# Hexapod positioning platform for telescope secondary mirrors

**Who needs it and why**
Observatories must keep a large secondary mirror in line with the primary while the telescope tilts and the night cools. They need a six-axis positioning platform, a hexapod, between the telescope's top end and the mirror cell.

**Goals**
- Carry a 500 kg mirror with its centre of mass 200 mm beyond the mounting face, at every elevation from zenith to horizon.
- Move ±8 mm sideways, ±6 mm in focus and ±1° about each axis, one axis at a time from the middle.
- Smallest step: 0.1 µm.
- Change focus at 1 mm/s or faster.
- Hold position with the power off.

**Limits**
- Mass: 130 kg at most.
- Size: 760 mm diameter over everything, and 400 mm between the mounting faces at mid travel.
- Supply: 48 V DC for power, 24 V and 5 V for signals, up to 1,000 W in all, from a separate controller rack that is not part of this product.
- Climate: −20 to +40 °C, with dust and condensation. Nothing may fall onto the optics.
- A worn leg can be exchanged while the telescope and mirror cell stay bolted to the platform.

**Interfaces (fixed)**
- Telescope and mirror cell each have three bolt groups, 120° apart.
- Each group has four M10 bolts, at 328 mm outward and ±68 mm across, and at 210 mm outward and ±32 mm across. One 8 mm dowel sits at 325 mm outward.
- The mirror cell's groups are turned 60° from the telescope's.

**Volume and cost**
- Six platforms a year.
- A premium product: precision and reliability come before price.

## Design

## Where the six joints can go

The outer bolts lie at √(328² + 68²) = 335 mm radius, so both plates are Ø690. Bolt groups turned by 60° suit a closed zigzag: two legs start at each telescope group and end at different mirror groups.

Joint centres lie at 273 mm radius, 14° either side of each group, 70 mm inside the mounting faces. A leg is then 266 mm between centres and leans 34.5°. The height is 360 mm.

| Choice | Taken | Alternative, and why it loses |
|---|---|---|
| Joint spread | 14° | 20° makes the legs steeper: at the horizon the payload then puts 4.8 kN on the worst leg, not 4.1 kN |
| Motor | beside the leg, 105 mm off axis | In line, its 133 mm, less the 22 mm of belt case it saves, lengthens the leg to 377 mm: about 485 mm between faces, against 400 |
| Screw | roller screw, 1 mm lead | A 5 mm ball screw at 90 % efficiency is driven back by 5 kN with 3.5 N m, so each leg needs a brake |
| Reducer | strain wave, 30:1 | A planetary stage with 5 arcmin of play loses 1 mm × 5/21,600 = 0.23 µm |
| Plates | aluminium, 14 mm | Steel adds 22 kg to the pair: 139 kg in all |
| Wiring | three junction boxes | Separate switch cables need 18 outlets, not nine |

## The horizon is the hard case

The mirror weighs 500 × 9.81 = 4,905 N. Upright, each leg carries 4,905/(6 × 0.825) = 1.0 kN.

At the horizon the weight acts 270 mm beyond the upper joints.
- Overturning: 4,905 × 270/(3 × 0.825 × 273) = 1.96 kN.
- Shear: (4,905/(3 × 0.566) + 1,960 × 0.276)/0.961 = 3.57 kN.
- Worst leg: √(1.96² + 3.57²) = 4.1 kN, push or pull.
- Some 14° above the horizon the upright share adds most: √(4.1² + 1.0²) = 4.2 kN.

With the moving plate and the legs' own weight I take 4.5 kN. The leg is rated for 5 kN and 8 kN peak.

For stroke, a leg reaches 2 × 273 × sin(30° − 14°) = 150.5 mm across and √(266² − 150.5²) = 219.33 mm up, so 6 mm of focus asks √(150.5² + 225.33²) − 266 = 5.0 mm. Sideways travel asks 4.6 mm, tilt 4.2 mm and spin 2.6 mm. Switches open at ±8 mm and buffers meet at ±10 mm.

## From motor to screw

| Per leg | Needed | Available |
|---|---|---|
| Screw torque at 8 kN | 8,000 × 0.001/(2π × 0.62) + 0.4 = 2.45 N m | reducer 4 N m rated, 9 N m peak |
| Motor torque | 2.45/(30 × 0.9) = 0.09 N m, plus about 0.18 N m drag at −20 °C | 0.28 N m at the driver's 2.5 A limit; the motor is rated 0.5 N m |
| Leg speed | 0.83 mm/s for 1 mm/s of focus | 1,800/60/30 × 1 mm = 1 mm/s |
| Screw and thrust bearings | 8 kN | 36 kN static |

A 1:1 toothed belt carries the drive across to the leg's axis. It sits before the reducer, so its play is divided by thirty.

Without power, 5 kN turns the screw back with 5,000 × 0.001/(2π) × 0.39 = 0.31 N m. Its preloads drag 0.4 N m and the reducer resists as well, so there is no brake.

The driver is limited to 2.5 A. At 0.111 N m/A, less 0.028 N m of drag, a stall gives nearly 7 N m at the screw, or about 25 kN. The joints bear 29 kN.

## Joints that don't shift when the load reverses

Some legs pass from push to pull as the telescope tilts, so play would move the mirror. Each universal joint is a cross in four taper roller bearings 30202. Ground spacers set their preload and lock nuts clamp them. Two bearings share the leg's force: 2 × 14.6/4.5 gives a static safety of 6.5, and 3.65 at the peak.

The bearing blocks sit in 2 mm notches, so side load doesn't rest on screw friction alone.

## Keeping the reducer centred in the cold

The reducer mount's ground skirt, Ø78, enters the gear plate with as little as 0.005 mm of play. An aluminium housing would shrink 78 × 12×10⁻⁶ × 40 = 0.037 mm more than the steel mount between 20 and −20 °C, and seize on it. The gear plate is therefore steel, and so are the belt case, tube and foot flange stacked with it, so that they expand alike.

## Ends of stroke

Two inductive switches a leg read a groove in the rod and the roller nut's flange. Behind them, 2 mm rubber rings lie within steel lands 1.5 mm high, which take a stall after 0.5 mm of squeeze. At the upper end the nut meets a needle thrust bearing, so it can't wedge on the turning screw.

If a switch is missed at full speed, the rotor adds some 9 kN to the 25 kN stall. That 34 kN is too close to the 36 kN of screw and bearings, and to the 970 × 36.6 = 35.5 kN of the M8 stop screw: a softer stop must be worked out before release.

## Boots, breathing and cables

Silicone boots cover both joints and the rod. They breathe through drillings, and past a flat on the rod, to a membrane vent, and no air has to pass through a rolling bearing.

Six motor cables, Ø8, cross the middle between the plates in free loops to a bracket on the base. Twelve switch cables, Ø4, end in three junction boxes, and one trunk cable runs from each box to the bracket.

## Six platforms a year: machine it

No casting tool pays at this volume. Only the boots need a mould, because of their folds.

| Pieces | Material | Process |
|---|---|---|
| Base and moving plate | aluminium 6061-T6 | milled, anodised |
| Joint seats | steel C45 | milled at an angle, painted |
| Crosses | 42CrMo4 | milled, trunnions turned and ground |
| Bearing blocks | 42CrMo4 | milled |
| Spacers, spindle nuts, cup and stop washers | 42CrMo4 | turned; spacers ground |
| Feet, foot flanges, tubes, reducer mounts | steel C45 | turned, drilled; fits of tubes and mounts ground |
| Belt cases, gear plates | steel C45 | milled; plate bores ground |
| Rods, input shafts | stainless 303 | turned, ground |
| Boots | silicone | compression moulded |
| Junction boxes | aluminium 6061-T6 | milled |
| Covers, lids, connector bracket | aluminium 5052-H32 | laser-cut; bracket bent |
| Gaskets, buffers | foam, NBR | laser-cut |
| Switch boards | FR4 | circuit board |

Bought: motors, reducers, roller screws, belts, pulleys, bearings, bushes, switches, connectors, vents, clips, seals and fasteners.

## Building and exchanging a leg

1. Measure each joint, grind its spacers and assemble it on its seat. Bolt the foot or the rod to its free blocks, then tighten the trunnion nuts, all before the boot goes on.
2. Build the tube with screw, rod and the reducer's two splines, and the gear plate with wave generator, motor, belt and belt case.
3. Stack foot flange, belt case, gear plate and tube. Fifteen long M4 screws and one short one clamp them.
4. Bolt six legs of equal length to the base in a jig, then lower the moving plate onto them.

To exchange a leg, prop the platform, roll back the boots, undo the eight screws of its seat blocks and run the leg in. Both seats stay on their plates, so neither mounting face is opened.

Five legs can't hold the platform still, so with one out the 500 kg mirror could drop onto the fitter's hands. Before release, a prop that is fixed to both plates and holds push and pull must be designed: its fixing points, its way past legs and boots, and its strength have to be worked out. The model below has none.

## Check against the brief

| Target | Verdict |
|---|---|
| 500 kg, zenith to horizon | met: 4.5 kN on the worst leg, 5 kN rated |
| ±8 mm, ±6 mm, ±1° | met, one axis at a time: 5.0 mm of leg stroke, 8 mm to the switches |
| 0.1 µm step | to be tested; it is about 0.9° of motor turn |
| Focus 1 mm/s | met: 1/0.825 = 1.2 mm/s |
| Hold without power | to be tested; 0.31 N m against 0.4 N m of drag |
| 130 kg | met: 117 kg |
| Ø760, 400 mm high | height met: 360 mm. Diameter met by the platform alone: Ø690, or Ø706 swept at full sideways travel. Not met with the controller's cables: a straight plug like the motor's reaches √(354² + 140²) = 381 mm out, against 380 mm, and its cable bends further out still. Angled plugs or a bracket further in are needed |
| 48 V, 1,000 W | met: six drives at 2.5 A take 720 W, and switches and encoders about 12 W |
| −20 to +40 °C | to be tested; cold drag is an estimate, and at 8 kN leaves only 0.28 − 0.27 = 0.01 N m. If it proves higher, a driver for more than 2.5 A is needed, and the stall must be worked out anew. Dust and condensation: not shown; boots, case and boxes need a sealing test |
| Nothing falls on the optics | to be tested; boots, thread locker and press-fit dowels guard against it |
| Bolt groups | met: M10 at 328/±68 and 210/±32 mm, 8 mm dowel at 325 mm; the moving plate is turned over, which sets its groups 60° round |
| Leg exchange in place | not met yet: the prop is missing; tool access, and the new joints' preload on the seats that stay, are still to be tested |

Trade-offs I accept:
- Full travel on several axes at once isn't available. Focus and sideways together can ask 9.5 mm of a leg.
- The belt is changed on the bench, with the leg split at its sixteen screws.
- The rod has no key. Each degree of twist shifts a leg by 1/360 mm, or 2.8 µm, which the controller must correct.
- The outer M10 holes leave 5 mm to the plate's rim.
- In foot and rod, blocks have 0.04 mm of play in their notches, but the four flanks may use up 0.06 mm, so tight pairs must be matched. A new leg can't be matched to seats on the telescope, where its blocks could then be 0.06 − 0.04 = 0.02 mm too wide. The seats' notches therefore have 0.06 mm of play, which lets a block shift 0.02 mm further if its screws slip.

design.py (build123d, millimetres) builds the pieces and their assembly, and ends with product, the parts list, where each made piece names the folder of its shop programs. Its other words: bodies: what moves as one, the first standing still; joins: how the copies of a body hold; joints: a tree, each at 0 in the pose drawn; stops: copies that meet at the end of a range; loops: pins that close a linkage; couples: gears, screws, belts and cables; cables: drawn only; order: each copy with the way it comes from, and how far; show: about six seconds of the product at work; stands: false if it is held, hung or bolted down; mounted: what a wall, door or bench holds; slings: cloth or cord fast to two bodies; carries: the load of its use; yearly: how many are made in a year; spec: the ratings, loads, sizes and flows of such a product; drives: what moves each axis; tools: tool points with their payload; tolerances: datums, sizes and fits that matter, by piece. Part 1 of 3:

FILE: design.py
"""Six-axis hexapod for a telescope's secondary mirror: 500 kg, +-8 mm sideways, +-6 mm in focus, +-1 degree."""

from math import asin, atan2, cos, degrees, pi, radians, sin, tan

from build123d import *


# Plates. Both have the same outline and seat holes; the moving plate is turned over.
HEIGHT = 360
PLATE_D = 690
PLATE_T = 14
PLATE_FLAT = 256  # from the centre to a long side
PLATE_CORNER = 10
PLATE_CHAMFER = 1
OPENING_AT_LOBE = 183
OPENING_AT_FLAT = 208
OPENING_CORNER = 25
LOBES = (270, 30, 150)
FLATS = (330, 90, 210)
MOUNT_THREAD = 10  # to the telescope and to the mirror cell
MOUNT_SPOTS = ((328, 68), (328, -68), (210, 32), (210, -32))  # outward and across, on each lobe
MOUNT_DOWEL_D = 8
MOUNT_DOWEL_R = 325
EYE_THREAD = 8  # for lifting eyes
EYE_R = 289
PLATE_COUNTERBORE = 7

# Joint centres and legs. Stations (_Z) are measured along a leg from its lower joint centre.
JOINT_R = 273
JOINT_SPREAD = 14  # degrees to each side of a lobe
LEG_L = 266
STROKE = 10  # each way from the middle
JOINT_SWING = 6
TWIST = 4  # of the rod in its bushes
LEG_TURNS = {-1: 67.5, 1: 180}  # the two legs of a pair are turned so that their motors pass each other
LEG_RUN = 2 * JOINT_R * sin(radians(30 - JOINT_SPREAD))
LEAN = degrees(asin(LEG_RUN / LEG_L))
JOINT_Z = (HEIGHT - LEG_L * cos(radians(LEAN))) / 2

# Threads: coarse pitch, clearance hole, counterbore; socket head diameter and key.
PITCH = {3: 0.5, 4: 0.7, 5: 0.8, 6: 1, 8: 1.25, 10: 1.5}
CLEAR = {3: 3.4, 4: 4.5, 5: 5.5, 6: 6.6, 8: 9}
COUNTERBORE = {3: 6, 4: 8, 5: 10, 6: 11}
SUNK_HEAD = 2.24  # of the thread's diameter, ISO 10642
HEAD = {3: (5.5, 2.5), 4: (7, 3), 5: (8.5, 4), 6: (10, 5), 8: (13, 6)}
PLAY = 0.04  # comes off a spigot or a sliding shaft
CLOSE_PLAY = 0.005  # the least, off a pilot that centres the reducer; pilot and bore are ground to IT5
LEAD_IN = 0.5
RELIEF_W = 2  # at the end of a fine thread
SHIM_T = 0.5  # nominal; shims are picked at assembly
SET_THREAD, SET_L = 3, 4  # set screws
GASKET_T, GASKET_W, GASKET_ROOM = 2, 3, 1.35  # closed-cell sponge in a step; its cover seats on metal

# Universal joint: a cross in four taper roller bearings. Each block is keyed in a notch and stands against its inner end. A lock nut on each trunnion,
# at 20 N m and with thread locker, draws the inner ring home with 9 kN and clamps it on a spacer against the cross's ground shoulder.
# The spacers are ground to suit, within 0.005: they centre the cross on both pins and give the bearings 0.8 kN of preload
TAPER_BORE, TAPER_OD, TAPER_T, TAPER_INNER_W, TAPER_OUTER_W, TAPER_RACE_D, TAPER_ANGLE = 15, 35, 11.75, 11, 10, 27, 13  # 30202, 14.6 kN static
TAPER_SEAT_D = TAPER_OD - 0.02  # N7
TRUNNION_D = TAPER_BORE + 0.005  # k5
TRUNNION_PITCH, TRUNNION_THREAD_L, TRUNNION_RELIEF_D = 1, 6, 13.5
TRUNNION_NUT = (TAPER_BORE, 21, 25, 5, 4)  # KM2: thread, face, outside, thickness, slots
BLOCK_IN = 21  # from the joint's centre to a block's inner face
BLOCK_T, BLOCK_ARCH = 13, 41
BLOCK_LIP_D, BLOCK_LIP_T = 30, 2.5  # behind the outer ring
BLOCK_THREAD, BLOCK_SCREW_L, BLOCK_GRIP = 5, 16, 7.5  # the grip is that of a seat block's ears, of the foot and of the rod
BLOCK_SCREW_R = 28.5
BLOCK_TAP_L = BLOCK_SCREW_L - BLOCK_GRIP + 1.5
SEAT_PIN_H, SEAT_BLOCK_W, SEAT_BLOCK_PITCH, EAR_CHAMFER = 21, 60, 51, 2  # the pin's height is from the sole
LEG_PIN_H, LEG_BLOCK_PITCH = 27, 31
NOTCH_DEPTH, NOTCH_CORNER, NOTCH_RELIEF_D = 2, 3, 7
FLANK_TOLERANCE = 0.015  # each way, on both sides of a block and of its notch
SEAT_NOTCH_EXTRA = 4 * FLANK_TOLERANCE - PLAY  # so that the blocks of any new leg enter the seats that stay on their plates
SEAT_NOTCH_END = BLOCK_IN + BLOCK_T + 1  # closed, so that the rim backs the boot's clip all round
SEAT_TOP, FORK_FACE = SEAT_PIN_H - NOTCH_DEPTH, LEG_PIN_H - NOTCH_DEPTH  # from the joint's centre to the seat, and to foot or rod
SWING_ROOM_W, SWING_ROOM_L, SWING_ROOM_DEPTH, SWING_ROOM_CORNER = 30, 74, 5.5, 6  # in the seat, for the leg blocks
TAPER_R = BLOCK_IN + BLOCK_LIP_T  # to the outer ring's back
CROSS_SPAN = 82
CROSS_BODY = 2 * BLOCK_IN
CROSS_ARM = 20
CROSS_FILLET = 6
CROSS_ROOT = 1
TAPER_FRONT, TAPER_FRONT_D = TAPER_T - TAPER_INNER_W, 21  # the inner ring's small face, from the outer ring's back
SPACER_BORE, SPACER_T = TAPER_BORE + 0.1, TAPER_R + TAPER_FRONT - CROSS_BODY / 2

# Joint seat: a wedge under each universal joint
CUFF_D = 94  # under the wide cuffs of the boots
BEAD_AT, BEAD_H, BEAD_GROOVE_W = 6, 0.8, 2  # on seat and tube a bead of the boot lies in a groove, this far from the shoulder
SEAT_SHOULDER = 30  # from the joint's centre
SEAT_W, SEAT_DEPTH, SEAT_END_R = 102, 85, 36  # oval footprint
SEAT_H = JOINT_Z - PLATE_T - SEAT_SHOULDER * cos(radians(LEAN))
SEAT_THREAD = 6
SEAT_SCREW_L = 20
SEAT_SCREWS = ((32, 0), (-32, 0), (25, -26), (-25, -26))
SEAT_DOWEL_D, SEAT_DOWEL_L, SEAT_DOWEL_IN = 6, 16, 10  # short, so that a leg that is run in comes out between the plates
SEAT_DOWEL_HOLE = SEAT_DOWEL_D - 0.02  # P7, so that no dowel comes loose over the mirror
SEAT_DOWELS = ((14, -10), (-14, -10))

# Foot flange, belt case, gear plate and tube are clamped together by one ring of screws.
HOUSING_D = 110
RING_PCD, RING_SCREWS, RING_THREAD = 101, 16, 4
RING_SCREW_L, SHORT_SCREW_L = 40, 12  # the one over the belt ends in the gear plate
FOOT_Z = FORK_FACE
FOOT_CUFF_L = 15
FOOT_BOSS_D, FOOT_BOSS_L, FOOT_BOSS_PLAY = 48, 3, 0.15  # the flange is screwed on last, so that the boot goes over a joint that is already set
FOOT_L = FOOT_CUFF_L + FOOT_BOSS_L
FOOT_PCD, FOOT_SCREWS, FOOT_THREAD, FOOT_SCREW_L = 66, 6, 5, 16
FLANGE_Z = FOOT_Z + FOOT_CUFF_L
FLANGE_T = 6
PILOT_D, PILOT_L, PILOT_BORE = 84, 2, 78
# The lower boot breathes through foot, belt case, gear plate, reducer mount and a drilling in the tube's wall to the vent, and through no bearing
BREATHER_D, BREATHER_PCD, BREATHER_TURN = 5, 58, 135  # in the gear plate the hole lies away from the belt
ORING_BORE, ORING_CORD, GROOVE_W, GROOVE_DEPTH = 88, 1.5, 2, 1.15
CASE_Z = FLANGE_Z + FLANGE_T
CASE_T = 22
MOTOR_X = 105
ARM_W = 60
ARM_CORNER = 8
CHANNEL_W, CHANNEL_FLOOR, BAY_D = 30, 3, 36  # for the belt; in the bay it passes the motor pulley's flange
WINDOW_X = 81  # a window under the arm, to inspect the belt and to lift it off the motor's pulley
COVER_FROM, COVER_TO, COVER_W, COVER_T, COVER_CORNER = 57, 128, 58, 2, 7
COVER_SCREWS, COVER_SCREW_L = [(x, y) for x in (63, 114) for y in (23, -23)], 6
CASE_SCREWS, CASE_THREAD, CASE_SCREW_L = ((MOTOR_X, 24), (MOTOR_X, -24)), 4, 16
CASE_GRIP = 10
CASE_DOWEL, CASE_DOWEL_D, CASE_DOWEL_L = (68, -23), 4, 12
PORT_X, PORT_Z = 68, 60  # for the belt's tension gauge
PORT_THREAD, PORT_PITCH, PORT_SEAL_T = 10, 1, 1
GEAR_Z = CASE_Z + CASE_T
GEAR_T = 7
WELL_D, WELL_RELIEF_D, WELL_DEPTH, GEAR_HUB_D = 78, 78.6, 9.5, 26  # H5, for the reducer mount's skirt; round the input bearings' hub it is relieved for the grinding wheel
BELT_SLACK = 1  # each way: the motor's pilot and its four screws slide in slots to tighten the belt
MOTOR_NUT_FLATS, MOTOR_NUT_T = 8, 4.7
NUT_POCKET_W, NUT_POCKET_L, NUT_POCKET_DEPTH = MOTOR_NUT_FLATS + 0.2, 13, 9  # in the belt case; the nuts slide in them and can't turn
TUBE_Z = GEAR_Z + GEAR_T
BARREL_D, BARREL_L = 93, 33
TUBE_D, TUBE_CONE_END, TUBE_BLEND = 80, 45, 12
TUBE_CUFF_D, TUBE_CUFF_L = 77, 12
TUBE_L = 131
TUBE_TURN, VENT_TURN = 45, 90  # from the motor to the limit switches, and from these to the vent
TUBE_FLAT = 39  # from the axis to the seats of switches and vent
SWITCH_ZS, SWITCH_L, SWITCH_FLAT_END = (158, 183), 32, 9
SWITCH_THREAD, SWITCH_PITCH, SWITCH_GAP = 8, 1, 0.6  # set by the thread; on stainless steel the switch is sure to 0.85
VENT_Z, VENT_SEAT_D = 136, 21
VENT_THREAD, VENT_PITCH, VENT_DEPTH = 12, 1.5, 14

# Strain wave reducer, cup set of size 14. The flexspline sits on the screw's own ground pilot. The reducer mount centres all the rest: its nose in the
# thrust bearings' seat, the circular spline in its recess, and its skirt in the gear plate, 8 before the faces meet and 2 before the wave generator enters the cup.
# With every fit at its limit the input shaft is 0.025 off the spline's seat; the wave generator floats on an Oldham coupling, which allows 0.03
REDUCTION = 30
SPLINE_Z = 82  # the circular spline's seat
SPLINE_D, SPLINE_T, SPLINE_PCD, SPLINE_SCREW_L = 50, 6, 44, 12
TEETH_D = 1.4 * 25.4
CUP_WALL = 0.012 * TEETH_D
CUP_L, CUP_BOSS_D, CUP_BOSS_T, CUP_BORE, CUP_PCD, CUP_SCREW_L = 18.5, 23, 7 * CUP_WALL, 11, 17, 10
WAVE_HUB_D, WAVE_L, WAVE_BORE, WAVE_SET_Z, WAVE_BALLS, WAVE_SCREW_L, WAVE_WASHER_T = 14.6, 10, 6, 8, 23, 6, 0.8
WAVE_SLEEVE_D, WAVE_LIP_D, WAVE_LIP_T, WAVE_FLOAT = 10, 12, 0.8, 0.2
OLDHAM_D, OLDHAM_Z, OLDHAM_T, DOG_R, DOG_L, DOG_W, DOG_H = 17, 3, 3, 6.2, 1.6, 3, 1
REDUCER_SCREWS, REDUCER_THREAD, REDUCER_HOLE = 6, 3, 3.5
CUP_WASHER_T = 2
MOUNT_RECESS = 3
MOUNT_Z = SPLINE_Z - MOUNT_RECESS
MOUNT_T, MOUNT_BORE, MOUNT_NOSE_BORE = 15, 37.5, 43
SKIRT_BORE, SKIRT_L = 71, MOUNT_Z - TUBE_Z + WELL_DEPTH - LEAD_IN
MOUNT_PCD, MOUNT_SCREWS, MOUNT_SCREW_D, MOUNT_SCREW_L = 60, 6, 5, 25
CUP_END_Z = SPLINE_Z + CUP_L
CUP_PILOT_L = 4

# Belt stage. The belt pulls 25 N at most, and is renewed with the reducer's grease every 10000 hours, on the bench. For that the platform is propped and the leg run in;
# it comes out at the screws of its seat blocks, under the rolled-back boots, and both seats stay on their plates
PULLEY_TEETH, PULLEY_OD, PULLEY_FLANGE_D, PULLEY_FLANGE_T, PULLEY_FACE = 24, 22.16, 26, 1.2, 7.3  # HTD 3M
PULLEY_HUB_D, PULLEY_HUB_L, PULLEY_BORE = 16, 7.5, 8
PULLEY_L = PULLEY_HUB_L + 2 * PULLEY_FLANGE_T + PULLEY_FACE
INPUT_PULLEY_L = 7
PULLEY_THREAD, PULLEY_SCREW_L, PULLEY_WASHER_D, PULLEY_WASHER_T = 4, 8, 12, 1
BELT_PITCH, BELT_W, BELT_Z = 3, 6, 57
BEARING_BORE, BEARING_OD, BEARING_W, BEARING_FLANGE_D, BEARING_FLANGE_T = 8, 16, 5, 18, 1.1  # F688, a pair with the flanges outward
BEARING_SEAT_D = BEARING_OD - 0.015  # N7
BEARINGS_TOP = SPLINE_Z - WAVE_L - SHIM_T
BEARINGS_Z = BEARINGS_TOP - 2 * BEARING_W - SHIM_T
GEAR_BOSS_L = GEAR_Z - BEARINGS_Z - BEARING_FLANGE_T
GEAR_HUB_SUNK = TUBE_Z - BEARINGS_TOP + BEARING_FLANGE_T
PULLEY_Z = BELT_Z - INPUT_PULLEY_L / 2
SHAFT_SHORT = 0.3  # at both ends, so that the end screws clamp hubs, shims and inner rings
SHAFT_Z = PULLEY_Z + SHAFT_SHORT
SHAFT_FLAT, SHAFT_FLAT_L = 0.5, 5

# Roller screw, thrust bearings and rod
THRUST_BORE, THRUST_OD, THRUST_W = 25, 47, 12  # 7005, 36 kN static along the axis
# The spindle nut is tightened to 40 N m with a face-pin socket, while a hexagon key through the socket holds the screw.
# A countersunk screw in the same face then draws its slit lip onto the thread's flanks
LOCK_NUT_PITCH, LOCK_NUT_FACE_D, LOCK_NUT_D, LOCK_NUT_T = 1.5, 32, 42, 9.5
LOCK_LIP_T, LOCK_SLIT_W, LOCK_THREAD, LOCK_SCREW_L = 3, 1, 3, 8
LOCK_PCD, LOCK_PIN_D, LOCK_PINS = (THRUST_BORE + LOCK_NUT_D) / 2, 4, 4
SCREW_KEY, SCREW_KEY_L = 6, 8
LOCK_NUT_Z = CUP_END_Z + 1
THRUST_Z = LOCK_NUT_Z + LOCK_NUT_T
COLLAR_Z = THRUST_Z + 2 * THRUST_W
SCREW_D, SCREW_LEAD, SCREW_COLLAR_D, SCREW_COLLAR_L = 20, 1, 29, 3
# The roller nut's flange is screwed to the rod's end. At 2 N m each the screws clamp it with 26 kN, six times the leg's pull, and bear 39 kN
NUT_D, NUT_L, NUT_FLANGE_D, NUT_FLANGE_T = 34, 37, 49.5, 8
NUT_PCD, NUT_SCREWS, NUT_THREAD, NUT_SCREW_L, NUT_SCREW_SUNK = 41, 8, 3, 12, 3.2
NUT_TAP_L = NUT_SCREW_L - NUT_FLANGE_T + NUT_SCREW_SUNK + 1.3
FLOOR_Z, FLOOR_BORE, CHAMBER_D = 138, 36, 52
BUFFER_T = 2  # 90 Shore A, at both ends of the stroke
BUFFER_ROOM = 1.5  # each buffer lies within a steel land of this height, which takes the load once the rubber is squeezed by a quarter
FLOOR_LAND_BORE, STOP_LAND_BORE, TIP_BUFFER_D = 45, 21, 19
NUT_Z = FLOOR_Z + BUFFER_T + STROKE
ROD_Z = NUT_Z + NUT_FLANGE_T
ROD_D = 50
ROD_L = LEG_L - FORK_FACE - ROD_Z
ROD_HEAD_D, ROD_HEAD_T = 80, BLOCK_GRIP + NOTCH_DEPTH
ROD_SEAT_L = NUT_L - NUT_FLANGE_T + 1
ROD_ROOM_D, ROD_ROOM_L = 30, 75
ROD_FLAT, ROD_FLAT_L = 24.3, 61  # lets the upper boot breathe past the bushes to the vent
STOP_Z = NUT_Z + NUT_L + STROKE
STOP_BORE, STOP_D, STOP_BEARING_T = 15, 28, 4  # AXK1528: the nut meets a needle thrust bearing, so it can't wedge itself on the turning screw
STOP_SPIGOT_L = STOP_BEARING_T + BUFFER_T
STOP_T, STOP_THREAD, STOP_SCREW_L = 8, 8, 20
TARGET_W, TARGET_D = 7, 46  # the upper switch opens over this ring groove, the lower one past the nut's flange, however the rod is turned
TRIP = 8  # each way; the switches open here, before the buffers
TARGET_Z = SWITCH_ZS[1] + TRIP
BUSH_OD, BUSH_L, BUSH_ZS = 55, 15, (163, 190)

# Boots: the middle of the wall, as radius and station.
BOOT_WALL, BOOT_BEND = 2, 2
SEAL_T, SEAL_STRETCH = 4, 0.1  # a red band beside each cuff, half under its clip
CLIP_W, CLIP_T, CLIP_BITE, CLIP_SLOTS, CLIP_SLOT_APART = 9, 0.7, 0.35, 22, 5  # the slots' spacing is in degrees
WIDE_R, NARROW_R = (CUFF_D + BOOT_WALL) / 2, (TUBE_CUFF_D + BOOT_WALL) / 2
LOWER_BOOT_ENDS = (-SEAT_SHOULDER, FLANGE_Z)
UPPER_BOOT_ENDS = (TUBE_Z + TUBE_L - TUBE_CUFF_L, LEG_L + SEAT_SHOULDER)
LOWER_BOOT = ((WIDE_R, LOWER_BOOT_ENDS[0] + SEAL_T), (WIDE_R, -12), (52, -4), (65, 4), (65, 10), (54, 20), (WIDE_R, 24), (WIDE_R, LOWER_BOOT_ENDS[1] - SEAL_T))
UPPER_BOOT = (  # two folds, with slack for the whole stroke and swing
    (NARROW_R, UPPER_BOOT_ENDS[0] + SEAL_T), (NARROW_R, 212), (31, 212), (31, 216), (46.5, 222), (46.5, 231), (43.5, 236), (43.5, 239), (WIDE_R, 242), (WIDE_R, UPPER_BOOT_ENDS[1] - SEAL_T))

# Servo motor, with the standard 55 mm servo face: a 40 pilot and four holes on 63.
MOTOR_W, MOTOR_L, MOTOR_FLANGE_T, MOTOR_CAP_L = 55, 133, 10, 36
MOTOR_STATOR_END, MOTOR_SEAM_W, MOTOR_SEAM_DEPTH, MOTOR_FLUTE_PITCH = 72, 1, 0.8, 27  # seams across the case, and two flutes along each side
MOTOR_CAP_PCD, ELBOW_BASE_W, ELBOW_BASE_T, ELBOW_SCREW_PITCH, MOTOR_HEAD_D = 40, 25, 3, 19, 4.5  # four screws in the rear cap, and four in the connector's base
MOTOR_PILOT_D, MOTOR_PILOT_L, MOTOR_PCD, MOTOR_THREAD, MOTOR_SCREW_L = 40, 2.5, 63, 5, 25
MOTOR_SHAFT_L = 25
ROTOR_D, ROTOR_L = 26, 70
ENCODER_Z, ENCODER_D, ENCODER_L, ENCODER_ROOM_D = 102, 36, 22, 44  # under the rear cap
ELBOW_X, ELBOW_Z, ELBOW_D, ELBOW_DROP = 55, 117, 20, 20
M17, M17_L, MOTOR_PLUG_D, MOTOR_PLUG_L = 17, 8, 22, 60

# Junction boxes for the limit switches, on the two front flats of the base.
BOX_L, BOX_H, BOX_T, BOX_CORNER = 120, 38, 18, 3
BOX_R, BOX_ALONG = 222, -40
REAR_BOX = (LOBES[1], 180, 0)  # the third stands inside a lobe and leaves the rear flat to the connectors: angle, outward, across
BOX_WALL = 3
BOX_ROOM_L, BOX_ROOM_H, BOX_ROOM_CORNER = 87, 21, 3.5
BOX_SCREW_PITCH, BOX_THREAD, BOX_SCREW_L = 111, 4, 45
LID_L, LID_H, LID_T, LID_GAP = 109, BOX_ROOM_H + 2 * GASKET_W, 3, 0.5
LID_Z = BOX_T - LID_T
LID_SCREW_PITCH, LID_SCREW_L = 100, 8
BOARD_L, BOARD_H, BOARD_T = 83, 19, 1.6  # carried by its five sockets
SMALL_THREAD = 3
SOCKET_XS = (-36, -18, 18, 36)  # the trunk's socket is in the middle
SOCKET_THREAD, SOCKET_PITCH, SOCKET_HOLE, SOCKET_NOSE, SOCKET_TAIL, SOCKET_NUT_T = 10, 0.75, 10.2, 8, 7, 2.5  # M8 sockets, rear mount
SOCKET_FACE = BOX_WALL - SOCKET_NOSE
SOCKET_FLANGE_D, SOCKET_CORD, SOCKET_GROOVE_D, SOCKET_GROOVE = 14, 1, 12.6, 0.75
SWITCH_PINS, TRUNK_PINS, PIN_CIRCLE, PIN_D, PIN_HOLE = 3, 6, 5, 0.7, 1
M8, M8_L, SMALL_PLUG_D, SMALL_PLUG_L = 8, 6, 10, 28

# Connector bracket on the rear flat. Its wall stands clear of the legs; the controller's cables plug in from outside, and are tied to its tongue
PANEL_ALONG, PANEL_FROM, PANEL_TO, PANEL_W, PANEL_H = -77, 212, 292, 148, 112
PANEL_T, PANEL_BEND, PANEL_CORNER, PANEL_TOP_CORNER = 4, 5, 6, 40
PANEL_SCREWS, PANEL_THREAD, PANEL_SCREW_L = ((234, 60), (234, 0), (234, -60)), 5, 12
OUTLET_PITCH, OUTLET_ROWS = 38, ((4, 28), (3, 61), (2, 94))  # how many, and how high
LOW_OUTLETS, TRUNK_OUTLETS, HIGH_OUTLETS = ([((k - (count - 1) / 2) * OUTLET_PITCH, up) for k in range(count)] for count, up in OUTLET_ROWS)
MOTOR_OUTLETS = LOW_OUTLETS + HIGH_OUTLETS
TONGUE_W, TONGUE_TO, TONGUE_GAP = 32, 330, 5
TIE_SLOT_W, TIE_SLOT_L, TIE_APART, TIE_XS = 4, 10, 14, (298, 318)
TRUNK_OUTLET_D, OUTLET_PLAY, OUTLET_H, OUTLET_TAIL, OUTLET_NUT_T = 16, 0.3, 26, 14, 3

# Cables hang in free loops. The switches' ways are those of the front pair of legs, and repeat toward the other front box.
MOTOR_CABLE_D, SIGNAL_CABLE_D = 8, 4
MOTOR_WAYS = (  # to which outlet, and through
    (1, [(-160, -120, 50), (-95, -70, 35), (-50, 20, 35), (-10, 120, 40), (35, 205, 40)]),
    (2, [(20, -95, 120), (10, -60, 70), (5, 50, 45), (15, 130, 40), (70, 200, 45)]),
    (3, [(175, -80, 45), (110, -40, 40), (40, 40, 40), (35, 125, 35), (110, 205, 35)]),
    (5, [(70, 75, 120), (65, 100, 80), (65, 150, 75), (90, 220, 100)]),
    (0, [(-30, 200, 40), (-70, 145, 40), (-55, 95, 60), (0, 95, 75), (25, 160, 60), (25, 225, 45)]),
    (4, [(-95, 45, 125), (-65, 85, 100), (-5, 140, 95), (45, 205, 105)]))
SWITCH_WAYS = {  # to which socket, and through
    -1: ((3, [(-235, -200, 120), (-215, -170, 70), (-170, -150, 40), (-125, -120, 30), (-135, -90, 30)]),
         (2, [(-250, -195, 130), (-225, -170, 65), (-170, -145, 25), (-120, -105, 20), (-135, -70, 25)])),
    1: ((0, [(15, -175, 255), (-60, -145, 220), (-35, -135, 110), (20, -135, 50), (85, -135, 35)]),
        (1, [(30, -165, 260), (-60, -135, 215), (-25, -125, 120), (15, -125, 50), (85, -130, 25)]))}
REAR_SWITCH_WAYS = {  # to the third box
    -1: ((3, [(-60, 300, 120), (-40, 275, 65), (-35, 215, 30), (-10, 150, 30), (55, 100, 25)]),
         (2, [(-45, 315, 130), (-30, 285, 60), (-25, 220, 30), (-10, 145, 20), (60, 75, 25)])),
    1: ((0, [(145, 100, 255), (155, 20, 215), (125, -5, 120), (100, 5, 65), (115, 20, 40)]),
        (1, [(130, 110, 260), (145, 15, 215), (115, 5, 125), (95, 15, 65), (100, 35, 40)]))}
TRUNK_WAYS = (
    (1, [(100, -100, 30), (70, -20, 25), (55, 110, 55), (70, 200, 70)]),
    (2, [(85, 65, 40), (65, 95, 55), (85, 170, 65), (105, 220, 75)]),
    (0, [(-130, -25, 30), (-70, 40, 30), (0, 150, 70), (35, 210, 75)]))

UP = (Align.CENTER, Align.CENTER, Align.MIN)
DOWN = (Align.CENTER, Align.CENTER, Align.MAX)


def polar(r, angle, z=0):
    return Vector(r * cos(radians(angle)), r * sin(radians(angle)), z)


def circle_of(diameter, count, start=0):
    return [tuple(polar(diameter / 2, start + 360 * k / count))[:2] for k in range(count)]


def around(angles, spots):
    """Spots given outward and across, repeated at each angle."""
    return [tuple(polar(out, a) + polar(across, a + 90))[:2] for a in angles for out, across in spots]


def at_z(z, spots=((0, 0),)):
    return [Pos(x, y, z) for x, y in spots]


def under_z(z, spots=((0, 0),)):
    return [Pos(x, y, z) * Rot(180, 0, 0) for x, y in spots]


def radial(r, angle, z):
    """A place on a round face, with its z pointing outward."""
    return Rot(0, 0, angle) * Pos(r, 0, z) * Rot(0, 90, 0)


def joint_frame(lobe, side):
    """At a lower joint's centre: z along the leg, x along the level pin."""
    low, high = polar(JOINT_R, lobe + side * JOINT_SPREAD), polar(JOINT_R, lobe + side * (60 - JOINT_SPREAD))
    return Pos(low.X, low.Y, JOINT_Z) * Rot(0, 0, degrees(atan2(high.Y - low.Y, high.X - low.X)) - 90) * Rot(-LEAN, 0, 0)


SIDES = [side for lobe in LOBES for side in LEG_TURNS]
LOWER = [joint_frame(lobe, side) for lobe in LOBES for side in LEG_TURNS]
UPPER = [frame * Pos(0, 0, LEG_L) * Rot(180, 0, 0) for frame in LOWER]
LEGS = [frame * Rot(0, 0, LEG_TURNS[side]) for frame, side in zip(LOWER, SIDES)]  # x toward the motor
TUBES = [frame * Rot(0, 0, TUBE_TURN) for frame in LEGS]  # x toward the limit switches
BOX_STANDS = [(FLATS[0], BOX_R, BOX_ALONG), REAR_BOX, (FLATS[2], BOX_R, BOX_ALONG)]
BOXES = [Location(Plane(polar(out, a, PLATE_T + BOX_H / 2) + polar(across, a + 90), x_dir=polar(1, a + 90), z_dir=polar(1, a))) for a, out, across in BOX_STANDS]
PANEL = Rot(0, 0, FLATS[1]) * Pos(0, PANEL_ALONG, PLATE_T)
PANEL_WALL = Location(Plane((PANEL_TO - PANEL_T, 0, 0), x_dir=(0, -1, 0), z_dir=(-1, 0, 0)))  # its inward face
SEAT_FACE = Pos(0, 0, SEAT_H) * Rot(-LEAN, 0, 0)  # the shoulder, in the seat's own frame
SEAT_PLACE = Pos(0, 0, -SEAT_SHOULDER) * SEAT_FACE.inverse()

RING_SPOTS = circle_of(RING_PCD, RING_SCREWS)
SHORT_SPOTS, LONG_SPOTS = RING_SPOTS[:1], RING_SPOTS[1:]
SEAT_BLOCK_SPOTS = [(x * BLOCK_SCREW_R, y * SEAT_BLOCK_PITCH / 2) for x in (1, -1) for y in (1, -1)]
LEG_BLOCK_SPOTS = [(x * LEG_BLOCK_PITCH / 2, y * BLOCK_SCREW_R) for y in (1, -1) for x in (1, -1)]
FOOT_SPOTS = circle_of(FOOT_PCD, FOOT_SCREWS, 30)
MOTOR_SPOTS = [(MOTOR_X + x, y) for x, y in circle_of(MOTOR_PCD, 4, 45)]
MOUNT_SCREW_SPOTS = circle_of(MOUNT_PCD, MOUNT_SCREWS)
MOUNT_AIR_SPOTS = circle_of(BREATHER_PCD, MOUNT_SCREWS, VENT_TURN)  # one meets the tube's drilling, however the mount is turned
TUBE_AIR_SPOTS, GEAR_AIR_SPOTS = MOUNT_AIR_SPOTS[:1], circle_of(BREATHER_PCD, 1, BREATHER_TURN)
LOCK_SCREW_SPOTS, LOCK_PIN_SPOTS = circle_of(LOCK_PCD, 1), circle_of(LOCK_PCD, LOCK_PINS, 180 / LOCK_PINS)
NUT_SPOTS = circle_of(NUT_PCD, NUT_SCREWS, 180 / NUT_SCREWS)
SPLINE_SPOTS = circle_of(SPLINE_PCD, REDUCER_SCREWS)
CUP_SPOTS = circle_of(CUP_PCD, REDUCER_SCREWS)
PLATE_SCREW_SPOTS = [tuple((frame * SEAT_PLACE * Pos(*spot)).position)[:2] for frame in LOWER for spot in SEAT_SCREWS]
PLATE_DOWEL_SPOTS = [tuple((frame * SEAT_PLACE * Pos(*spot)).position)[:2] for frame in LOWER for spot in SEAT_DOWELS]
MOUNT_HOLE_SPOTS, MOUNT_DOWEL_SPOTS, EYE_SPOTS = (around(LOBES, spots) for spots in (MOUNT_SPOTS, [(MOUNT_DOWEL_R, 0)], [(EYE_R, 0)]))
BOX_SCREW_SPOTS = [tuple((box * Pos(way * BOX_SCREW_PITCH / 2, 0, BOX_T / 2)).position)[:2] for box in BOXES for way in (1, -1)]
PANEL_SCREW_SPOTS = [tuple((PANEL * Pos(*spot)).position)[:2] for spot in PANEL_SCREWS]


def pair(pitch):
    return [(-pitch / 2, 0), (pitch / 2, 0)]


def holes(places, d, depth=None):
    with Locations(*places):
        Hole(d / 2) if depth is None else Cylinder(d / 2, depth, align=DOWN, mode=Mode.SUBTRACT)


def drilled_depth(size, depth):
    return depth + 3 * PITCH[size]


def tapped(places, size, depth):
    """Blind threads, with the tap drill's hole below them."""
    holes(places, size, depth)
    holes(places, round(size - PITCH[size], 1), drilled_depth(size, depth))


def rounded(length, height, corner):
    with BuildSketch() as outline:
        RectangleRounded(length, height, corner)
    return outline.sketch


def section(*corners):
    """Half section of a turned piece from (diameter, z) corners; a third value is a chamfer, or a radius if negative."""
    with BuildSketch(Plane.XZ) as half:
        Polygon(*[(d / 2, z) for d, z, *_ in corners], align=None)
        for d, z, *edge in corners:
            if edge:
                corner = half.vertices().sort_by_distance((d / 2, z, 0))[0]
                chamfer(corner, edge[0]) if edge[0] > 0 else fillet(corner, -edge[0])
    return half.sketch


# ---------------------------------------------------------------- plates


def plate_outline():
    with BuildSketch() as outline:
        Circle(PLATE_D / 2)
        RegularPolygon(PLATE_FLAT, 3, major_radius=False, rotation=LOBES[0], mode=Mode.INTERSECT)
        fillet(outline.vertices(), PLATE_CORNER)
    return outline.sketch


def plate_opening():
    with BuildSketch() as opening:
        RegularPolygon(OPENING_AT_FLAT, 3, major_radius=False, rotation=LOBES[0])
        RegularPolygon(OPENING_AT_LOBE, 3, major_radius=False, rotation=FLATS[0], mode=Mode.INTERSECT)
        fillet(opening.vertices(), OPENING_CORNER)
    return opening.sketch


def make_moving_plate():
    """The mounting face is z = 0; the seats stand on the other."""
    with BuildPart() as plate:
        extrude(plate_outline(), amount=PLATE_T)
        extrude(plate_opening(), amount=PLATE_T, mode=Mode.SUBTRACT)
        chamfer(plate.faces().filter_by(Plane.XY).edges(), PLATE_CHAMFER)
        holes(at_z(0, PLATE_SCREW_SPOTS), CLEAR[SEAT_THREAD])
        holes(under_z(0, PLATE_SCREW_SPOTS), COUNTERBORE[SEAT_THREAD], PLATE_COUNTERBORE)
        with Locations(*at_z(PLATE_T, PLATE_DOWEL_SPOTS), *under_z(0, PLATE_DOWEL_SPOTS)):
            CounterSinkHole(SEAT_DOWEL_D / 2, SEAT_DOWEL_D / 2 + LEAD_IN, counter_sink_angle=90)
        holes(at_z(0, MOUNT_HOLE_SPOTS), MOUNT_THREAD)
        holes(at_z(0, MOUNT_DOWEL_SPOTS), MOUNT_DOWEL_D)
        holes(at_z(0, EYE_SPOTS), EYE_THREAD)
    return plate.part


def make_base_plate():
    with BuildPart() as plate:
        add(make_moving_plate())
        holes(at_z(0, BOX_SCREW_SPOTS), BOX_THREAD)
        holes(at_z(0, PANEL_SCREW_SPOTS), PANEL_THREAD)
    return plate.part


# ---------------------------------------------------------------- universal joints


def seat_outline():
    """An oval of four arcs."""
    end = SEAT_W / 2 - SEAT_END_R
    side_r = (end**2 + (SEAT_DEPTH / 2) ** 2 - SEAT_END_R**2) / (SEAT_DEPTH - 2 * SEAT_END_R)
    reach = SEAT_END_R / (side_r - SEAT_END_R)
    x, y = end * (1 + reach), (side_r - SEAT_DEPTH / 2) * reach
    with BuildSketch() as outline:
        with BuildLine():
            ThreePointArc((x, -y), (SEAT_W / 2, 0), (x, y))
            ThreePointArc((x, y), (0, SEAT_DEPTH / 2), (-x, y))
            ThreePointArc((-x, y), (-SEAT_W / 2, 0), (-x, -y))
            ThreePointArc((-x, -y), (0, -SEAT_DEPTH / 2), (x, -y))
        make_face()
    return outline.sketch


def notch_outlines(width, end, turn=0):
    """The two notches for a pair of blocks."""
    return [Rot(0, 0, turn + a) * Pos((BLOCK_IN + end) / 2, 0) * rounded(end - BLOCK_IN, width + PLAY, NOTCH_CORNER) for a in (0, 180)]


def notch_corners(width, turn=0):
    """Their inner corners are drilled free."""
    return around((turn, turn + 180), [(BLOCK_IN, y) for y, _ in pair(width + PLAY)])


SEAT_NOTCHES = notch_outlines(SEAT_BLOCK_W + SEAT_NOTCH_EXTRA, SEAT_NOTCH_END), notch_corners(SEAT_BLOCK_W + SEAT_NOTCH_EXTRA)
FORK_NOTCHES = notch_outlines(BLOCK_ARCH, CUFF_D / 2 + NOTCH_CORNER, 90), notch_corners(BLOCK_ARCH, 90)


def notches(face, outlines, corners):
    for outline in outlines:
        extrude(face * outline, amount=-NOTCH_DEPTH, mode=Mode.SUBTRACT)
    holes([face * place for place in at_z(0, corners)], NOTCH_RELIEF_D, NOTCH_DEPTH)


def bead_groove(cuff, z, frame=Pos()):
    root, low, high = cuff - 2 * BEAD_H, z - BEAD_GROOVE_W / 2, z + BEAD_GROOVE_W / 2
    revolve(frame * section((root, low), (cuff + 1, low), (cuff + 1, high), (root, high)), Axis.Z.located(frame), mode=Mode.SUBTRACT)


def swing_room():
    return rounded(SWING_ROOM_W, SWING_ROOM_L, SWING_ROOM_CORNER)


def make_joint_seat():
    spigot = SEAT_SHOULDER - SEAT_TOP
    top = SEAT_FACE * Pos(0, 0, spigot)
    with BuildPart() as seat:
        extrude(seat_outline(), amount=SEAT_DEPTH)
        split(bisect_by=Plane(SEAT_FACE), keep=Keep.BOTTOM)
        with Locations(SEAT_FACE):
            Cylinder(CUFF_D / 2, spigot, align=UP)
        chamfer(seat.faces().sort_by(Axis(Plane(SEAT_FACE).origin, Plane(SEAT_FACE).z_dir)).filter_by(Plane(SEAT_FACE))[-1].edges(), LEAD_IN)
        bead_groove(CUFF_D, BEAD_AT, SEAT_FACE)
        notches(top, *SEAT_NOTCHES)
        extrude(top * swing_room(), amount=-SWING_ROOM_DEPTH, mode=Mode.SUBTRACT)
        tapped([top * place for place in at_z(-NOTCH_DEPTH, SEAT_BLOCK_SPOTS)], BLOCK_THREAD, BLOCK_TAP_L)
        tapped(under_z(0, SEAT_SCREWS), SEAT_THREAD, SEAT_SCREW_L - PLATE_T + PLATE_COUNTERBORE + 2)
        with Locations(*under_z(0, SEAT_DOWELS)):
            CounterSinkHole(SEAT_DOWEL_HOLE / 2, SEAT_DOWEL_HOLE / 2 + LEAD_IN, SEAT_DOWEL_IN, counter_sink_angle=90)
    return seat.part


def cross_outline(span):
    with BuildSketch() as outline:
        Rectangle(span, CROSS_ARM)
        Rectangle(CROSS_ARM, span)
        fillet(outline.vertices().sort_by_distance((0, 0, 0))[:4], CROSS_FILLET)
    return outline.sketch


TRUNNION_TURNS = (0, 180, 90, 270)  # the seat's pair, then the leg's
TRUNNION_THREAD_R = CROSS_SPAN / 2 - TRUNNION_THREAD_L
TRUNNION_RELIEF_R = TRUNNION_THREAD_R - RELIEF_W


def trunnion_section():
    core, shoulder, end = CROSS_ARM - 1, CROSS_BODY / 2, CROSS_SPAN / 2
    return section(
        (0, shoulder - 1), (core, shoulder - 1), (core, shoulder), (TRUNNION_D, shoulder, -CROSS_ROOT), (TRUNNION_D, TRUNNION_RELIEF_R), (TRUNNION_RELIEF_D, TRUNNION_RELIEF_R),
        (TRUNNION_RELIEF_D, TRUNNION_THREAD_R), (TAPER_BORE, TRUNNION_THREAD_R), (TAPER_BORE, end, 0.7), (0, end))


def make_cross():
    with BuildPart() as cross:
        extrude(cross_outline(CROSS_BODY), amount=CROSS_ARM / 2, both=True)
        for arm in [radial(0, turn, 0) for turn in TRUNNION_TURNS]:
            revolve(arm * trunnion_section(), Axis.Z.located(arm))
    return cross.part


def spacer_section(stock=0):
    """The chamfer clears the trunnion's root. stock: on both faces, which are ground."""
    return section((SPACER_BORE, -stock, CROSS_ROOT + stock), (TAPER_FRONT_D, -stock), (TAPER_FRONT_D, SPACER_T + stock), (SPACER_BORE, SPACER_T + stock))


def make_trunnion_spacer():
    with BuildPart() as spacer:
        revolve(spacer_section(), Axis.Z)
    return spacer.part


def block_outline(height, width):
    """Seen along the pin, which lies at the origin; the sole is toward -y."""
    with BuildSketch() as outline:
        Circle(BLOCK_ARCH / 2)
        Rectangle(BLOCK_ARCH, height, align=(Align.CENTER, Align.MAX))
        with Locations((0, -height)):
            Rectangle(width, BLOCK_GRIP, align=(Align.CENTER, Align.MIN))
        chamfer(outline.vertices().group_by(Axis.Y)[0], LEAD_IN)
    return outline.sketch


def bearing_block(height, width):
    """Its inner face is z = 0; the bearing goes in from the other."""
    with BuildPart() as block:
        extrude(block_outline(height, width), amount=BLOCK_T)
        holes(at_z(BLOCK_T), TAPER_SEAT_D, BLOCK_T - BLOCK_LIP_T)
        chamfer(block.faces().sort_by(Axis.Z)[-1].inner_wires()[0].edges(), LEAD_IN)
        Hole(BLOCK_LIP_D / 2)
        with Locations(Pos(0, -height) * Rot(45, 0, 0)):  # lead-in against the notch's end
            Box(width, *[2 * LEAD_IN * cos(radians(45))] * 2, mode=Mode.SUBTRACT)
    return block.part


def sole_places(height, pitch):
    return [Pos(x, -height, BLOCK_SCREW_R - BLOCK_IN) * Rot(90, 0, 0) for x, _ in pair(pitch)]


def make_seat_block():
    with BuildPart() as block:
        add(bearing_block(SEAT_PIN_H, SEAT_BLOCK_W))
        with Locations(*[Pos(x, 0, BLOCK_T) * Rot(0, 45, 0) for x, _ in pair(SEAT_BLOCK_W)]):  # the ears clear the notch's round corners
            Box(2 * EAR_CHAMFER * cos(radians(45)), 2 * SEAT_PIN_H, 2 * EAR_CHAMFER * cos(radians(45)), mode=Mode.SUBTRACT)
        holes(sole_places(SEAT_PIN_H, SEAT_BLOCK_PITCH), CLEAR[BLOCK_THREAD])
    return block.part


def make_leg_block():
    with BuildPart() as block:
        add(bearing_block(LEG_PIN_H, BLOCK_ARCH))
        tapped(sole_places(LEG_PIN_H, LEG_BLOCK_PITCH), BLOCK_THREAD, BLOCK_TAP_L)
    return block.part


# ---------------------------------------------------------------- leg housing


def oring_groove(z):
    with BuildSketch(Plane.XY.offset(z)) as groove:
        Circle((ORING_BORE + ORING_CORD + GROOVE_W) / 2)
        Circle((ORING_BORE + ORING_CORD - GROOVE_W) / 2, mode=Mode.SUBTRACT)
    return groove.sketch


def foot_section():
    boss = FOOT_BOSS_D - FOOT_BOSS_PLAY
    return section((0, 0), (CUFF_D, 0, LEAD_IN), (CUFF_D, FOOT_CUFF_L, LEAD_IN), (boss, FOOT_CUFF_L), (boss, FOOT_L, LEAD_IN), (0, FOOT_L))


def make_foot():
    with BuildPart() as foot:
        revolve(foot_section(), Axis.Z)
        bead_groove(CUFF_D, FOOT_CUFF_L - BEAD_AT)  # the clip presses the boot's cuff into it; this cuff is plain, for the mould's core leaves through it
        Hole(BREATHER_D / 2)
        notches(Rot(180, 0, 0), *FORK_NOTCHES)
        holes(at_z(0, LEG_BLOCK_SPOTS), CLEAR[BLOCK_THREAD])
        holes(at_z(FOOT_CUFF_L, LEG_BLOCK_SPOTS), COUNTERBORE[BLOCK_THREAD], FOOT_CUFF_L - NOTCH_DEPTH - BLOCK_GRIP)
        holes(at_z(0, FOOT_SPOTS), FOOT_THREAD)
    return foot.part


def foot_flange_section():
    top = FLANGE_T + PILOT_L
    return section(
        (FOOT_BOSS_D, 0, LEAD_IN), (HOUSING_D, 0, LEAD_IN), (HOUSING_D, FLANGE_T), (PILOT_D - PLAY, FLANGE_T), (PILOT_D - PLAY, top, LEAD_IN),
        (PILOT_BORE, top, LEAD_IN), (PILOT_BORE, FLANGE_T), (FOOT_BOSS_D, FLANGE_T))


def make_foot_flange():
    with BuildPart() as flange:
        revolve(foot_flange_section(), Axis.Z)
        extrude(oring_groove(0), amount=GROOVE_DEPTH, mode=Mode.SUBTRACT)
        extrude(oring_groove(FLANGE_T), amount=-GROOVE_DEPTH, mode=Mode.SUBTRACT)
        holes(at_z(0, FOOT_SPOTS), CLEAR[FOOT_THREAD])
        holes(at_z(0, RING_SPOTS), RING_THREAD)
    return flange.part


def housing_outline():
    """The ring round the leg, and the arm that carries the motor."""
    with BuildSketch() as outline:
        Circle(HOUSING_D / 2)
        Rectangle(MOTOR_X + ARM_W / 2, ARM_W, align=(Align.MIN, Align.CENTER))
        fillet(outline.vertices().filter_by(lambda corner: abs(corner.Y) > 1), ARM_CORNER)
    return outline.sketch


def channel_outline():
    with BuildSketch() as outline:
        SlotCenterPoint((MOTOR_X / 2 + BELT_SLACK / 2, 0), (MOTOR_X + BELT_SLACK, 0), CHANNEL_W)
    return outline.sketch


def window_outline(grow=0):
    with BuildSketch() as outline:
        SlotCenterPoint(((WINDOW_X + MOTOR_X + BELT_SLACK) / 2, 0), (WINDOW_X, 0), CHANNEL_W + 2 * grow)
    return outline.sketch


def motor_screw_slots(length, width):
    with BuildSketch() as slots:
        with Locations(*MOTOR_SPOTS):
            SlotOverall(length, width)
    return slots.sketch


NUT_POCKETS = motor_screw_slots(NUT_POCKET_L, NUT_POCKET_W)
SCREW_SLOTS = motor_screw_slots(CLEAR[MOTOR_THREAD] + 2 * BELT_SLACK, CLEAR[MOTOR_THREAD])
PORT = Pos(PORT_X, ARM_W / 2, PORT_Z) * Rot(-90, 0, 0)


def make_belt_case():
    with BuildPart() as case:
        extrude(housing_outline(), amount=CASE_T)
        Hole(PILOT_D / 2)
        chamfer(case.edges().filter_by(GeomType.CIRCLE).filter_by(lambda edge: abs(edge.radius - PILOT_D / 2) < 0.01), LEAD_IN)
        extrude(Pos(0, 0, CHANNEL_FLOOR) * channel_outline(), amount=CASE_T, mode=Mode.SUBTRACT)
        holes(at_z(CASE_T, [(MOTOR_X, 0)]), BAY_D, CASE_T - CHANNEL_FLOOR)
        extrude(Pos(0, 0, CASE_T) * NUT_POCKETS, amount=-NUT_POCKET_DEPTH, mode=Mode.SUBTRACT)
        extrude(window_outline(), amount=CHANNEL_FLOOR, mode=Mode.SUBTRACT)
        extrude(window_outline(GASKET_W + LID_GAP), amount=GASKET_ROOM, mode=Mode.SUBTRACT)
        tapped(under_z(0, COVER_SCREWS), SMALL_THREAD, COVER_SCREW_L - COVER_T + 1.5)
        holes(at_z(0, LONG_SPOTS), CLEAR[RING_THREAD])
        holes(at_z(0, CASE_SCREWS), CLEAR[CASE_THREAD])
        holes(under_z(0, CASE_SCREWS), COUNTERBORE[CASE_THREAD], CASE_T - CASE_GRIP)
        holes(at_z(CASE_T, [CASE_DOWEL]), CASE_DOWEL_D, CASE_DOWEL_L - GEAR_T + 2)
        holes([Pos(0, 0, -CASE_Z) * PORT], PORT_THREAD, ARM_W / 2)
    return case.part


def make_belt_cover():
    with BuildPart() as cover:
        extrude(Pos((COVER_FROM + COVER_TO) / 2, 0) * rounded(COVER_TO - COVER_FROM, COVER_W, COVER_CORNER), amount=COVER_T)
        holes(at_z(0, COVER_SCREWS), CLEAR[SMALL_THREAD])
    return cover.part


def make_cover_gasket():
    with BuildPart() as gasket:
        extrude(window_outline(GASKET_W), amount=GASKET_T)
        extrude(window_outline(), amount=GASKET_T, mode=Mode.SUBTRACT)
    return gasket.part


def motor_slot():
    with BuildSketch() as outline:
        with Locations((MOTOR_X, 0)):
            SlotCenterToCenter(2 * BELT_SLACK, MOTOR_PILOT_D + 2 * PLAY)
    return outline.sketch


def make_gear_plate():
    with BuildPart() as plate:
        extrude(housing_outline(), amount=GEAR_T)
        Cylinder((PILOT_D - PLAY) / 2, GEAR_BOSS_L, align=DOWN)
        holes(at_z(GEAR_T), WELL_D, WELL_DEPTH)
        with Locations((0, 0, GEAR_T - WELL_DEPTH)):
            Cylinder(WELL_RELIEF_D / 2, WELL_DEPTH - GEAR_HUB_SUNK, align=UP, mode=Mode.SUBTRACT)
            Cylinder(GEAR_HUB_D / 2, WELL_DEPTH - GEAR_HUB_SUNK, align=UP)
        chamfer(plate.faces().sort_by(Axis.Z)[0].edges() + plate.faces().sort_by(Axis.Z)[-1].inner_wires()[0].edges(), LEAD_IN)
        Hole(BEARING_SEAT_D / 2)
        chamfer(plate.edges().filter_by(GeomType.CIRCLE).filter_by(lambda edge: edge.radius < BEARING_OD / 2 - 0.005), 0.3)
        holes(at_z(0, GEAR_AIR_SPOTS), BREATHER_D)
        extrude(motor_slot(), amount=GEAR_T, mode=Mode.SUBTRACT)
        extrude(SCREW_SLOTS, amount=GEAR_T, mode=Mode.SUBTRACT)
        extrude(oring_groove(GEAR_T), amount=-GROOVE_DEPTH, mode=Mode.SUBTRACT)
        holes(at_z(0, LONG_SPOTS), CLEAR[RING_THREAD])
        holes(at_z(0, SHORT_SPOTS), RING_THREAD)
        holes(at_z(0, CASE_SCREWS), CASE_THREAD)
        holes(at_z(0, [CASE_DOWEL]), CASE_DOWEL_D)
    return plate.part

def tube_section(stock=0):
    """stock: in the bearing seat, which is ground."""
    recess, seat = WELL_D + 1, THRUST_OD - stock
    cuff, mount, collar, floor, bush = TUBE_L - TUBE_CUFF_L, *(z - TUBE_Z for z in (MOUNT_Z + MOUNT_T, COLLAR_Z, FLOOR_Z, BUSH_ZS[0]))
    return section(
        (HOUSING_D, 0), (HOUSING_D, FLANGE_T, LEAD_IN), (BARREL_D, FLANGE_T), (BARREL_D, BARREL_L, -TUBE_BLEND / 2),
        (TUBE_D, TUBE_CONE_END, -TUBE_BLEND), (TUBE_D, cuff), (TUBE_CUFF_D, cuff), (TUBE_CUFF_D, TUBE_L, 2 * LEAD_IN),
        (BUSH_OD, TUBE_L, LEAD_IN), (BUSH_OD, bush), (CHAMBER_D, bush), (CHAMBER_D, floor + BUFFER_ROOM), (FLOOR_LAND_BORE, floor + BUFFER_ROOM),
        (FLOOR_LAND_BORE, floor), (FLOOR_BORE, floor), (FLOOR_BORE, collar), (seat, collar), (seat, mount, LEAD_IN + stock / 2), (recess, mount), (recess, 0, LEAD_IN))


TUBE_AIR_L = VENT_Z - VENT_THREAD / 4 - MOUNT_Z - MOUNT_T  # from the mount's seat into the vent's hole


def make_tube():
    switches = [radial(TUBE_FLAT, 0, z - TUBE_Z) for z in SWITCH_ZS]
    vent = radial(TUBE_FLAT, VENT_TURN, VENT_Z - TUBE_Z)
    with BuildPart() as tube:
        revolve(tube_section(), Axis.Z)
        bead_groove(TUBE_CUFF_D, TUBE_L - TUBE_CUFF_L + BEAD_AT)
        holes(at_z(FLANGE_T, RING_SPOTS), CLEAR[RING_THREAD], FLANGE_T)
        tapped(under_z(MOUNT_Z + MOUNT_T - TUBE_Z, MOUNT_SCREW_SPOTS), MOUNT_SCREW_D, MOUNT_SCREW_L - MOUNT_T + 2)
        holes(under_z(MOUNT_Z + MOUNT_T - TUBE_Z, TUBE_AIR_SPOTS), BREATHER_D, TUBE_AIR_L)
        with Locations(radial(TUBE_FLAT, 0, sum(SWITCH_ZS) / 2 - TUBE_Z)):
            Box(SWITCH_ZS[1] - SWITCH_ZS[0] + 2 * SWITCH_FLAT_END, TUBE_D, TUBE_D, align=UP, mode=Mode.SUBTRACT)
        holes(switches, SWITCH_THREAD, TUBE_FLAT / 2)
        with Locations(vent):
            Cylinder(VENT_SEAT_D / 2, TUBE_D, align=UP, mode=Mode.SUBTRACT)
        holes([vent], VENT_THREAD, VENT_DEPTH - 2 * VENT_PITCH)
        holes([vent], VENT_THREAD - VENT_PITCH, VENT_DEPTH)
    return tube.part


# ---------------------------------------------------------------- drive train


# Stations on the input shaft, from its pulley end. It goes into its bearings from above, with the wave generator already on its step.
SHAFT_STEP, SHAFT_L = (z - SHAFT_Z for z in (SPLINE_Z - WAVE_L, SPLINE_Z - SHAFT_SHORT))
SHAFT_TIP_D = WAVE_BORE - CLOSE_PLAY
SHAFT_FLATS = ((BEARING_BORE, BELT_Z - SHAFT_Z), (WAVE_BORE, SPLINE_Z - WAVE_SET_Z + 1 - SHAFT_Z))  # diameter and middle
SHAFT_TAPS = ((SMALL_THREAD, WAVE_SCREW_L + 0.5), (PULLEY_THREAD, PULLEY_SCREW_L))  # size and depth, at the tip and at the pulley end


def input_shaft_section(stock=0):
    """stock: on the diameters, which are ground."""
    journal, tip, edge = BEARING_BORE + stock, SHAFT_TIP_D + stock, 0.3 + stock / 2
    return section((0, 0), (journal, 0, edge), (journal, SHAFT_STEP), (tip, SHAFT_STEP), (tip, SHAFT_L, edge), (0, SHAFT_L))


def make_input_shaft():
    with BuildPart() as shaft:
        revolve(input_shaft_section(), Axis.Z)
        for d, z in SHAFT_FLATS:
            with Locations((d / 2 - SHAFT_FLAT, 0, z)):
                Box(d, d, SHAFT_FLAT_L, align=(Align.MIN, Align.CENTER, Align.CENTER), mode=Mode.SUBTRACT)
        tapped(at_z(SHAFT_L), *SHAFT_TAPS[0])
        tapped(under_z(0), *SHAFT_TAPS[1])
    return shaft.part


MOUNT_L = THRUST_Z - SHIM_T - MOUNT_Z


def mount_section(stock=0):
    """stock: on nose, skirt and recess, which are ground."""
    nose, skirt, recess, step, lead_in = THRUST_OD - CLOSE_PLAY + stock, WELL_D - CLOSE_PLAY + stock, SPLINE_D - stock, CUP_END_Z - MOUNT_Z, LEAD_IN + stock / 2
    return section(
        (skirt, -SKIRT_L, lead_in), (skirt, MOUNT_T, lead_in), (nose, MOUNT_T), (nose, MOUNT_L, lead_in), (MOUNT_NOSE_BORE, MOUNT_L), (MOUNT_NOSE_BORE, step),
        (MOUNT_BORE, step, LEAD_IN), (MOUNT_BORE, MOUNT_RECESS), (recess, MOUNT_RECESS), (recess, 0, lead_in), (SKIRT_BORE, 0), (SKIRT_BORE, -SKIRT_L, LEAD_IN))


def make_reducer_mount():
    """Its nose clamps the thrust bearings' outer rings through a shim that is picked for 0.01 of pinch; its recess centres the circular spline."""
    with BuildPart() as mount:
        revolve(mount_section(), Axis.Z)
        holes(at_z(0, MOUNT_SCREW_SPOTS), CLEAR[MOUNT_SCREW_D])
        holes(at_z(0, MOUNT_AIR_SPOTS), BREATHER_D)
        tapped(under_z(MOUNT_RECESS, SPLINE_SPOTS), REDUCER_THREAD, SPLINE_SCREW_L - SPLINE_T + 1.5)
    return mount.part


def cup_washer_section():
    return section((CUP_BORE + 0.5, 0), (CUP_BOSS_D, 0), (CUP_BOSS_D, CUP_WASHER_T, 0.3), (CUP_BORE + 0.5, CUP_WASHER_T))


def make_cup_washer():
    with BuildPart() as washer:
        revolve(cup_washer_section(), Axis.Z)
        holes(at_z(0, CUP_SPOTS), CLEAR[REDUCER_THREAD])
    return washer.part


def rod_section(stock=0):
    """stock: on the running face, which is ground."""
    face, head = ROD_D - PLAY + stock, ROD_L - ROD_HEAD_T
    return section(
        (face, 0, LEAD_IN + stock / 2), (face, head), (ROD_HEAD_D, head, LEAD_IN), (ROD_HEAD_D, ROD_L, LEAD_IN), (0, ROD_L),
        (0, ROD_ROOM_L), (ROD_ROOM_D, ROD_ROOM_L), (ROD_ROOM_D, ROD_SEAT_L), (NUT_D, ROD_SEAT_L), (NUT_D, 0, LEAD_IN))


TARGET_FLANKS = (TARGET_Z - ROD_Z, TARGET_Z - ROD_Z + TARGET_W)


def target_section():
    """Its edges are chamfered, for they pass through the upper bush."""
    (low, high), edge, out = TARGET_FLANKS, ROD_D - PLAY - 2 * LEAD_IN, 2 * LEAD_IN
    return section((TARGET_D, low), (edge, low), (edge + 2 * out, low - out), (edge + 2 * out, high + out), (edge, high), (TARGET_D, high))


def make_rod():
    with BuildPart() as rod:
        revolve(rod_section(), Axis.Z)
        revolve(target_section(), Axis.Z, mode=Mode.SUBTRACT)
        Hole(BREATHER_D / 2)
        notches(Pos(0, 0, ROD_L), *FORK_NOTCHES)
        holes(at_z(ROD_L, LEG_BLOCK_SPOTS), CLEAR[BLOCK_THREAD], ROD_HEAD_T)
        with Locations((ROD_FLAT, 0, 0)):
            Box(ROD_D, ROD_D, ROD_FLAT_L, align=(Align.MIN, Align.CENTER, Align.MIN), mode=Mode.SUBTRACT)
        tapped(under_z(0, NUT_SPOTS), NUT_THREAD, NUT_TAP_L)
    return rod.part


def spindle_nut_section(bore=THRUST_BORE, *mouth):
    """Its boss bears on the inner ring alone."""
    back = LOCK_NUT_T - LEAD_IN
    return section((bore, 0, *mouth), (LOCK_NUT_D, 0, 0.3), (LOCK_NUT_D, back, 0.3), (LOCK_NUT_FACE_D, back), (LOCK_NUT_FACE_D, LOCK_NUT_T), (bore, LOCK_NUT_T, *mouth))
